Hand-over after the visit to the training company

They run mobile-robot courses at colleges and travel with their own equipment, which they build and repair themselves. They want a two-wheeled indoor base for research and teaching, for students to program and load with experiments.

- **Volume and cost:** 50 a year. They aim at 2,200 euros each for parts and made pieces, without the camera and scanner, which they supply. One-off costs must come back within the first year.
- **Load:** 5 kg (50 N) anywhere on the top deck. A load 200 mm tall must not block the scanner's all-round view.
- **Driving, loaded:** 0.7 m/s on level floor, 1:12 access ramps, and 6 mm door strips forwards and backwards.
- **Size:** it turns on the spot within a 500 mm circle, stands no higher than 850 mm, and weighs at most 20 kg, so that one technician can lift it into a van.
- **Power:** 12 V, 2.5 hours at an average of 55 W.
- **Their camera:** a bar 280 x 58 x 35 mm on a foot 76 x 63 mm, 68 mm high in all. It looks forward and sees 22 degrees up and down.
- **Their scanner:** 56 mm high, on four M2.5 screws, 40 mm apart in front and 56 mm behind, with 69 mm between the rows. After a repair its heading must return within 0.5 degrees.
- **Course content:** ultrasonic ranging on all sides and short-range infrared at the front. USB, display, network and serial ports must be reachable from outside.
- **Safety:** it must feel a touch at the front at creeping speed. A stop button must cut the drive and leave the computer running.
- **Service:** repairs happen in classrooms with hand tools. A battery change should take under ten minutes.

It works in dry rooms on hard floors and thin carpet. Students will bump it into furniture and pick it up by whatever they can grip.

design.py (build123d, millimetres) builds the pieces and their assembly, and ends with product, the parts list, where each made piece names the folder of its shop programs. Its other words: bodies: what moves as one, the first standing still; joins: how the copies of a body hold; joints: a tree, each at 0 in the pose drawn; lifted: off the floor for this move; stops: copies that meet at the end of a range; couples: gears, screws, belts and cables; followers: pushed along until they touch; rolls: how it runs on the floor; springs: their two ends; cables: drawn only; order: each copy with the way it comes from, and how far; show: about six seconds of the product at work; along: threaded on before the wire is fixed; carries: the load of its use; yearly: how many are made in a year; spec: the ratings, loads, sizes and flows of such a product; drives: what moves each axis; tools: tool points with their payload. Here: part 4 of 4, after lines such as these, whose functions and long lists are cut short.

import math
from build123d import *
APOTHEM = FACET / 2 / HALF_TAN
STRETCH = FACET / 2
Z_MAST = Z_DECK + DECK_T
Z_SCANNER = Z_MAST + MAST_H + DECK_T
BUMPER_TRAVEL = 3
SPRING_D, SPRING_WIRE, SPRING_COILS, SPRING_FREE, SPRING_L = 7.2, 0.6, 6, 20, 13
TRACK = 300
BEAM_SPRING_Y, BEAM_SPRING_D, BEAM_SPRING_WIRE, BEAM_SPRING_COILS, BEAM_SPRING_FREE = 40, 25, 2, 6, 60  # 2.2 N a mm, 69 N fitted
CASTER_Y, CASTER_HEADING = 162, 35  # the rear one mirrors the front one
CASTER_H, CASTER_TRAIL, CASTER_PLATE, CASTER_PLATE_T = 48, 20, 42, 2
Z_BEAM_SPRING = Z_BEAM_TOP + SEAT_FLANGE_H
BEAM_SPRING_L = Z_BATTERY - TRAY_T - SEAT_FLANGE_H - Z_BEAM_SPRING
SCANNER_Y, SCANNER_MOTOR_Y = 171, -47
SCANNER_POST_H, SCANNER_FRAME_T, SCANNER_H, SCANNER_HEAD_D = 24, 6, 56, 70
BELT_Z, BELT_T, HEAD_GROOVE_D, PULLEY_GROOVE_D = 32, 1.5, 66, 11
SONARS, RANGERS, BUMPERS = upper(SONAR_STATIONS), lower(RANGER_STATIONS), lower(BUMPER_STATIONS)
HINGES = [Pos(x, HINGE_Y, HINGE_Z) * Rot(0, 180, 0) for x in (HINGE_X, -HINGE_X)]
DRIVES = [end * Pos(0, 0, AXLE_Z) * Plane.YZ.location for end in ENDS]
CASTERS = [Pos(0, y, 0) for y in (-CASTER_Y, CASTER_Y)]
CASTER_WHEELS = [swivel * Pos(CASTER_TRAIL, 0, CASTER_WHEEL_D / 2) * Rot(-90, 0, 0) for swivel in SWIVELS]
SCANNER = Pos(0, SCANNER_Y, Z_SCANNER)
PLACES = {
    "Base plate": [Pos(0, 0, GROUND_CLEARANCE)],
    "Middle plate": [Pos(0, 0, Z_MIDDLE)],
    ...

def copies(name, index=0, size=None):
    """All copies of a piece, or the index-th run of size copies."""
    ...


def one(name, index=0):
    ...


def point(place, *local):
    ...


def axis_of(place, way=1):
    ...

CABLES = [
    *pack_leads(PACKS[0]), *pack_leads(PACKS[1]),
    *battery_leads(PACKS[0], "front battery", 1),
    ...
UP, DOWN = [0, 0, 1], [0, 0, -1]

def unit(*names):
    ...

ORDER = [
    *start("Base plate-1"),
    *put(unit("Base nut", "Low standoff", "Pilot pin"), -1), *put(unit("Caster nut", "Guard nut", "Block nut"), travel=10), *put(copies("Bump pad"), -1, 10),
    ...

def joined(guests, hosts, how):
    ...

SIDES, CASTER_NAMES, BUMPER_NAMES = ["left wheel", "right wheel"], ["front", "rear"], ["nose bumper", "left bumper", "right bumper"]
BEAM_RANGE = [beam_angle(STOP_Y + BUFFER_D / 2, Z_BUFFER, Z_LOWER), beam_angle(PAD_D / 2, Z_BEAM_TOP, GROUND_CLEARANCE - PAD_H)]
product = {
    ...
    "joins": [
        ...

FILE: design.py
        *joined(copies("Stop buffer"), copies("Stop post"), "press"),  # stretched over the post
        *joined(copies("Bump pad"), ["Base plate-1"], "glue"),
        *joined(copies("Hub pin"), copies("Hub"), "press"),
        *joined(copies("Hub pin"), copies("Axle"), "press"),
        *joined(copies("Bearing inner ring"), copies("Axle"), "press"),
        *joined(copies("Circlip"), copies("Bearing housing"), "snap"),
        *joined(copies("Pin clip"), copies("Bumper pin"), "snap"),
        *joined(copies("Tyre"), copies("Wheel disc"), "press"),  # stretched over the rim
        *[join for name in ("Battery strap", "Battery socket") for join in joined(copies(name), copies("Battery"), "glue")],  # on adhesive tape
        *[join for name in ("Battery fuse", "Terminal boot") for join in joined(copies(name), copies("Battery"), "press")],  # a push fit on the tab
        *joined(copies("Battery plug"), copies("Battery socket"), "press"),  # a push fit on the contacts
        *[join for name, host in (("Gate pad", "Battery gate"), ("Gate foam", "Battery gate"), ("Side foam", "Battery tray")) for join in joined(copies(name), copies(host), "glue")],
        ["Wi-Fi adapter-1", "USB socket-3", "press"],  # a push fit in the socket
        *joined(copies("Cable clip")[:-3], ["Middle plate-1"], "glue"),
        *joined(copies("Cable clip")[-3:], ["Deck-1", "Mast tube-1", "Mast tube-1"], "glue"),
        *joined(copies("Middle grommet"), ["Middle plate-1"], "snap"),
        ["Roof grommet-1", "Roof plate-1", "snap"],
        *joined(copies("Lead bush"), unit("Deck", "Scanner plate"), "snap"),
        ["Main switch-1", "Control panel-1", "snap"],
        ["Camera foot-1", "Roof plate-1", "rests"],  # on its rubber sole; the forks lock its own tilt axis, which is left out
    ],
    "joints": [
        # The beam drops to its lower stop only where the floor falls away, or when the robot is lifted
        {"name": "axle beam", "type": "hinge", "on": "chassis", "moves": "axle beam", "at": point(HINGES[0], 0, 0, 0), "axis": [1, 0, 0], "range": BEAM_RANGE, "lifted": True},
        *[{"name": side, "type": "hinge", "on": "axle beam", "moves": side, "at": point(drive, 0, 0, TRACK / 2), "axis": [1, 0, 0]} for side, drive in zip(SIDES, DRIVES)],
        *[{"name": f"{end} swivel", "type": "hinge", "on": "chassis", "moves": f"{end} swivel", "at": point(place, 0, 0, CASTER_H - 6), "axis": UP}
          for end, place in zip(CASTER_NAMES, CASTERS)],
        *[{"name": f"{end} caster wheel", "type": "hinge", "on": f"{end} swivel", "moves": f"{end} caster wheel", "at": point(place, 0, 0, 0), "axis": axis_of(place)}
          for end, place in zip(CASTER_NAMES, CASTER_WHEELS)],
        *[{"name": name, "type": "slide", "on": "chassis", "moves": name, "at": point(place, 0, 0, 0), "axis": axis_of(place, -1), "range": [0, BUMPER_TRAVEL]}
          for bumper, place in zip(BUMPER_NAMES, BUMPERS) for name in (bumper, f"{bumper} switch")],
        {"name": "scanner head", "type": "hinge", "on": "chassis", "moves": "scanner head", "at": point(SCANNER, 0, 0, BELT_Z), "axis": UP},
        {"name": "scanner pulley", "type": "hinge", "on": "chassis", "moves": "scanner pulley", "at": point(SCANNER, 0, SCANNER_MOTOR_Y, BELT_Z), "axis": UP},
    ],
    "stops": [{"joint": name, "at": at, "between": [moving, one("Bumper sleeve", 2 * k)]} for k, name in enumerate(BUMPER_NAMES)
              for at, moving in ((0, one("Pin clip", 2 * k)), (BUMPER_TRAVEL, one("Bumper pin", 2 * k)))]
    + [{"joint": "axle beam", "at": at, "between": pair} for at, pair in zip(BEAM_RANGE, (["Stop buffer-1", "Base plate-1"], ["Axle beam-1", "Bump pad-1"]))],
    "springs": [{"copy": spring, "from": ["chassis", point(place, 0, 0, 0)], "to": [BUMPER_NAMES[k // 2], point(place, 0, 0, SPRING_L)]}
                for k, (spring, place) in enumerate(zip(copies("Bumper spring"), PLACES["Bumper spring"]))]
    + [{"copy": "Beam spring-1", "from": ["axle beam", [0, BEAM_SPRING_Y, Z_BEAM_SPRING]], "to": ["chassis", [0, BEAM_SPRING_Y, Z_BEAM_SPRING + BEAM_SPRING_L]]}],
    "followers": [{"joint": f"{name} switch", "between": [one("Switch plunger", k), one("Bumper plate", k)], "toward": -1} for k, name in enumerate(BUMPER_NAMES)],
    # It is the pulley that drives the head; the scanner's speed is rated at the head
    "couples": [{"follows": "scanner pulley", "drive": "scanner head", "between": ["Scanner pulley-1", "Scanner head-1"], "belt": "Scanner belt-1"}],
    "drives": [
        # Speed unloaded; 0.75 N m an ampere at the output over 0.25 A of no load, the peak at the driver's limit of 4.3 A
        *[{"joint": side, "by": [one("Gearmotor", k), one("Gearmotor shaft", k)], "rated": 1.5, "peak": 3.0, "speed": 672, "brake": False} for k, side in enumerate(SIDES)],
        {"joint": "scanner head", "by": ["Scanner motor-1", "Scanner pulley-1"], "rated": 0.006, "peak": 0.02, "speed": 1980, "brake": False},
    ],
    "rolls": {"along": [0, -1, 0], "wheels": [[side, one("Tyre", k)] for k, side in enumerate(SIDES)] + [[f"{end} caster wheel", one("Caster tread", k)] for k, end in enumerate(CASTER_NAMES)]},
    "tools": [{"on": "Deck-1", "at": [0, 0, Z_MAST], "payload_kg": 5}],
    "carries": [{"on": ["Deck-1"], "newtons": 50}],
    "cables": CABLES,
    "order": ORDER,
    "show": [
        {"move": {"front swivel": 90 - CASTER_HEADING, "scanner head": 360}, "seconds": 1, "steady": True},
        {"move": {"roll": 400, "scanner head": 1080}, "seconds": 2, "steady": True},
        {"move": {"nose bumper": BUMPER_TRAVEL, "scanner head": 1260}, "seconds": 0.5, "steady": True},
        {"move": {"nose bumper": 0, "front swivel": 270 - CASTER_HEADING, "rear swivel": 180, "scanner head": 1620}, "seconds": 1, "steady": True},
        {"move": {"roll": 0, "scanner head": 2340}, "seconds": 2, "steady": True},
    ],
    "spec": {"size": [2 * APOTHEM + 15, 2 * (APOTHEM + STRETCH) + 19, Z_SCANNER + SCANNER_H], "grams": 18900, "volts": 12, "watts": 55, "run_hours": 2.5,
             "loads": [{"on": "Deck-1", "newtons": 50, "way": DOWN}]},
}
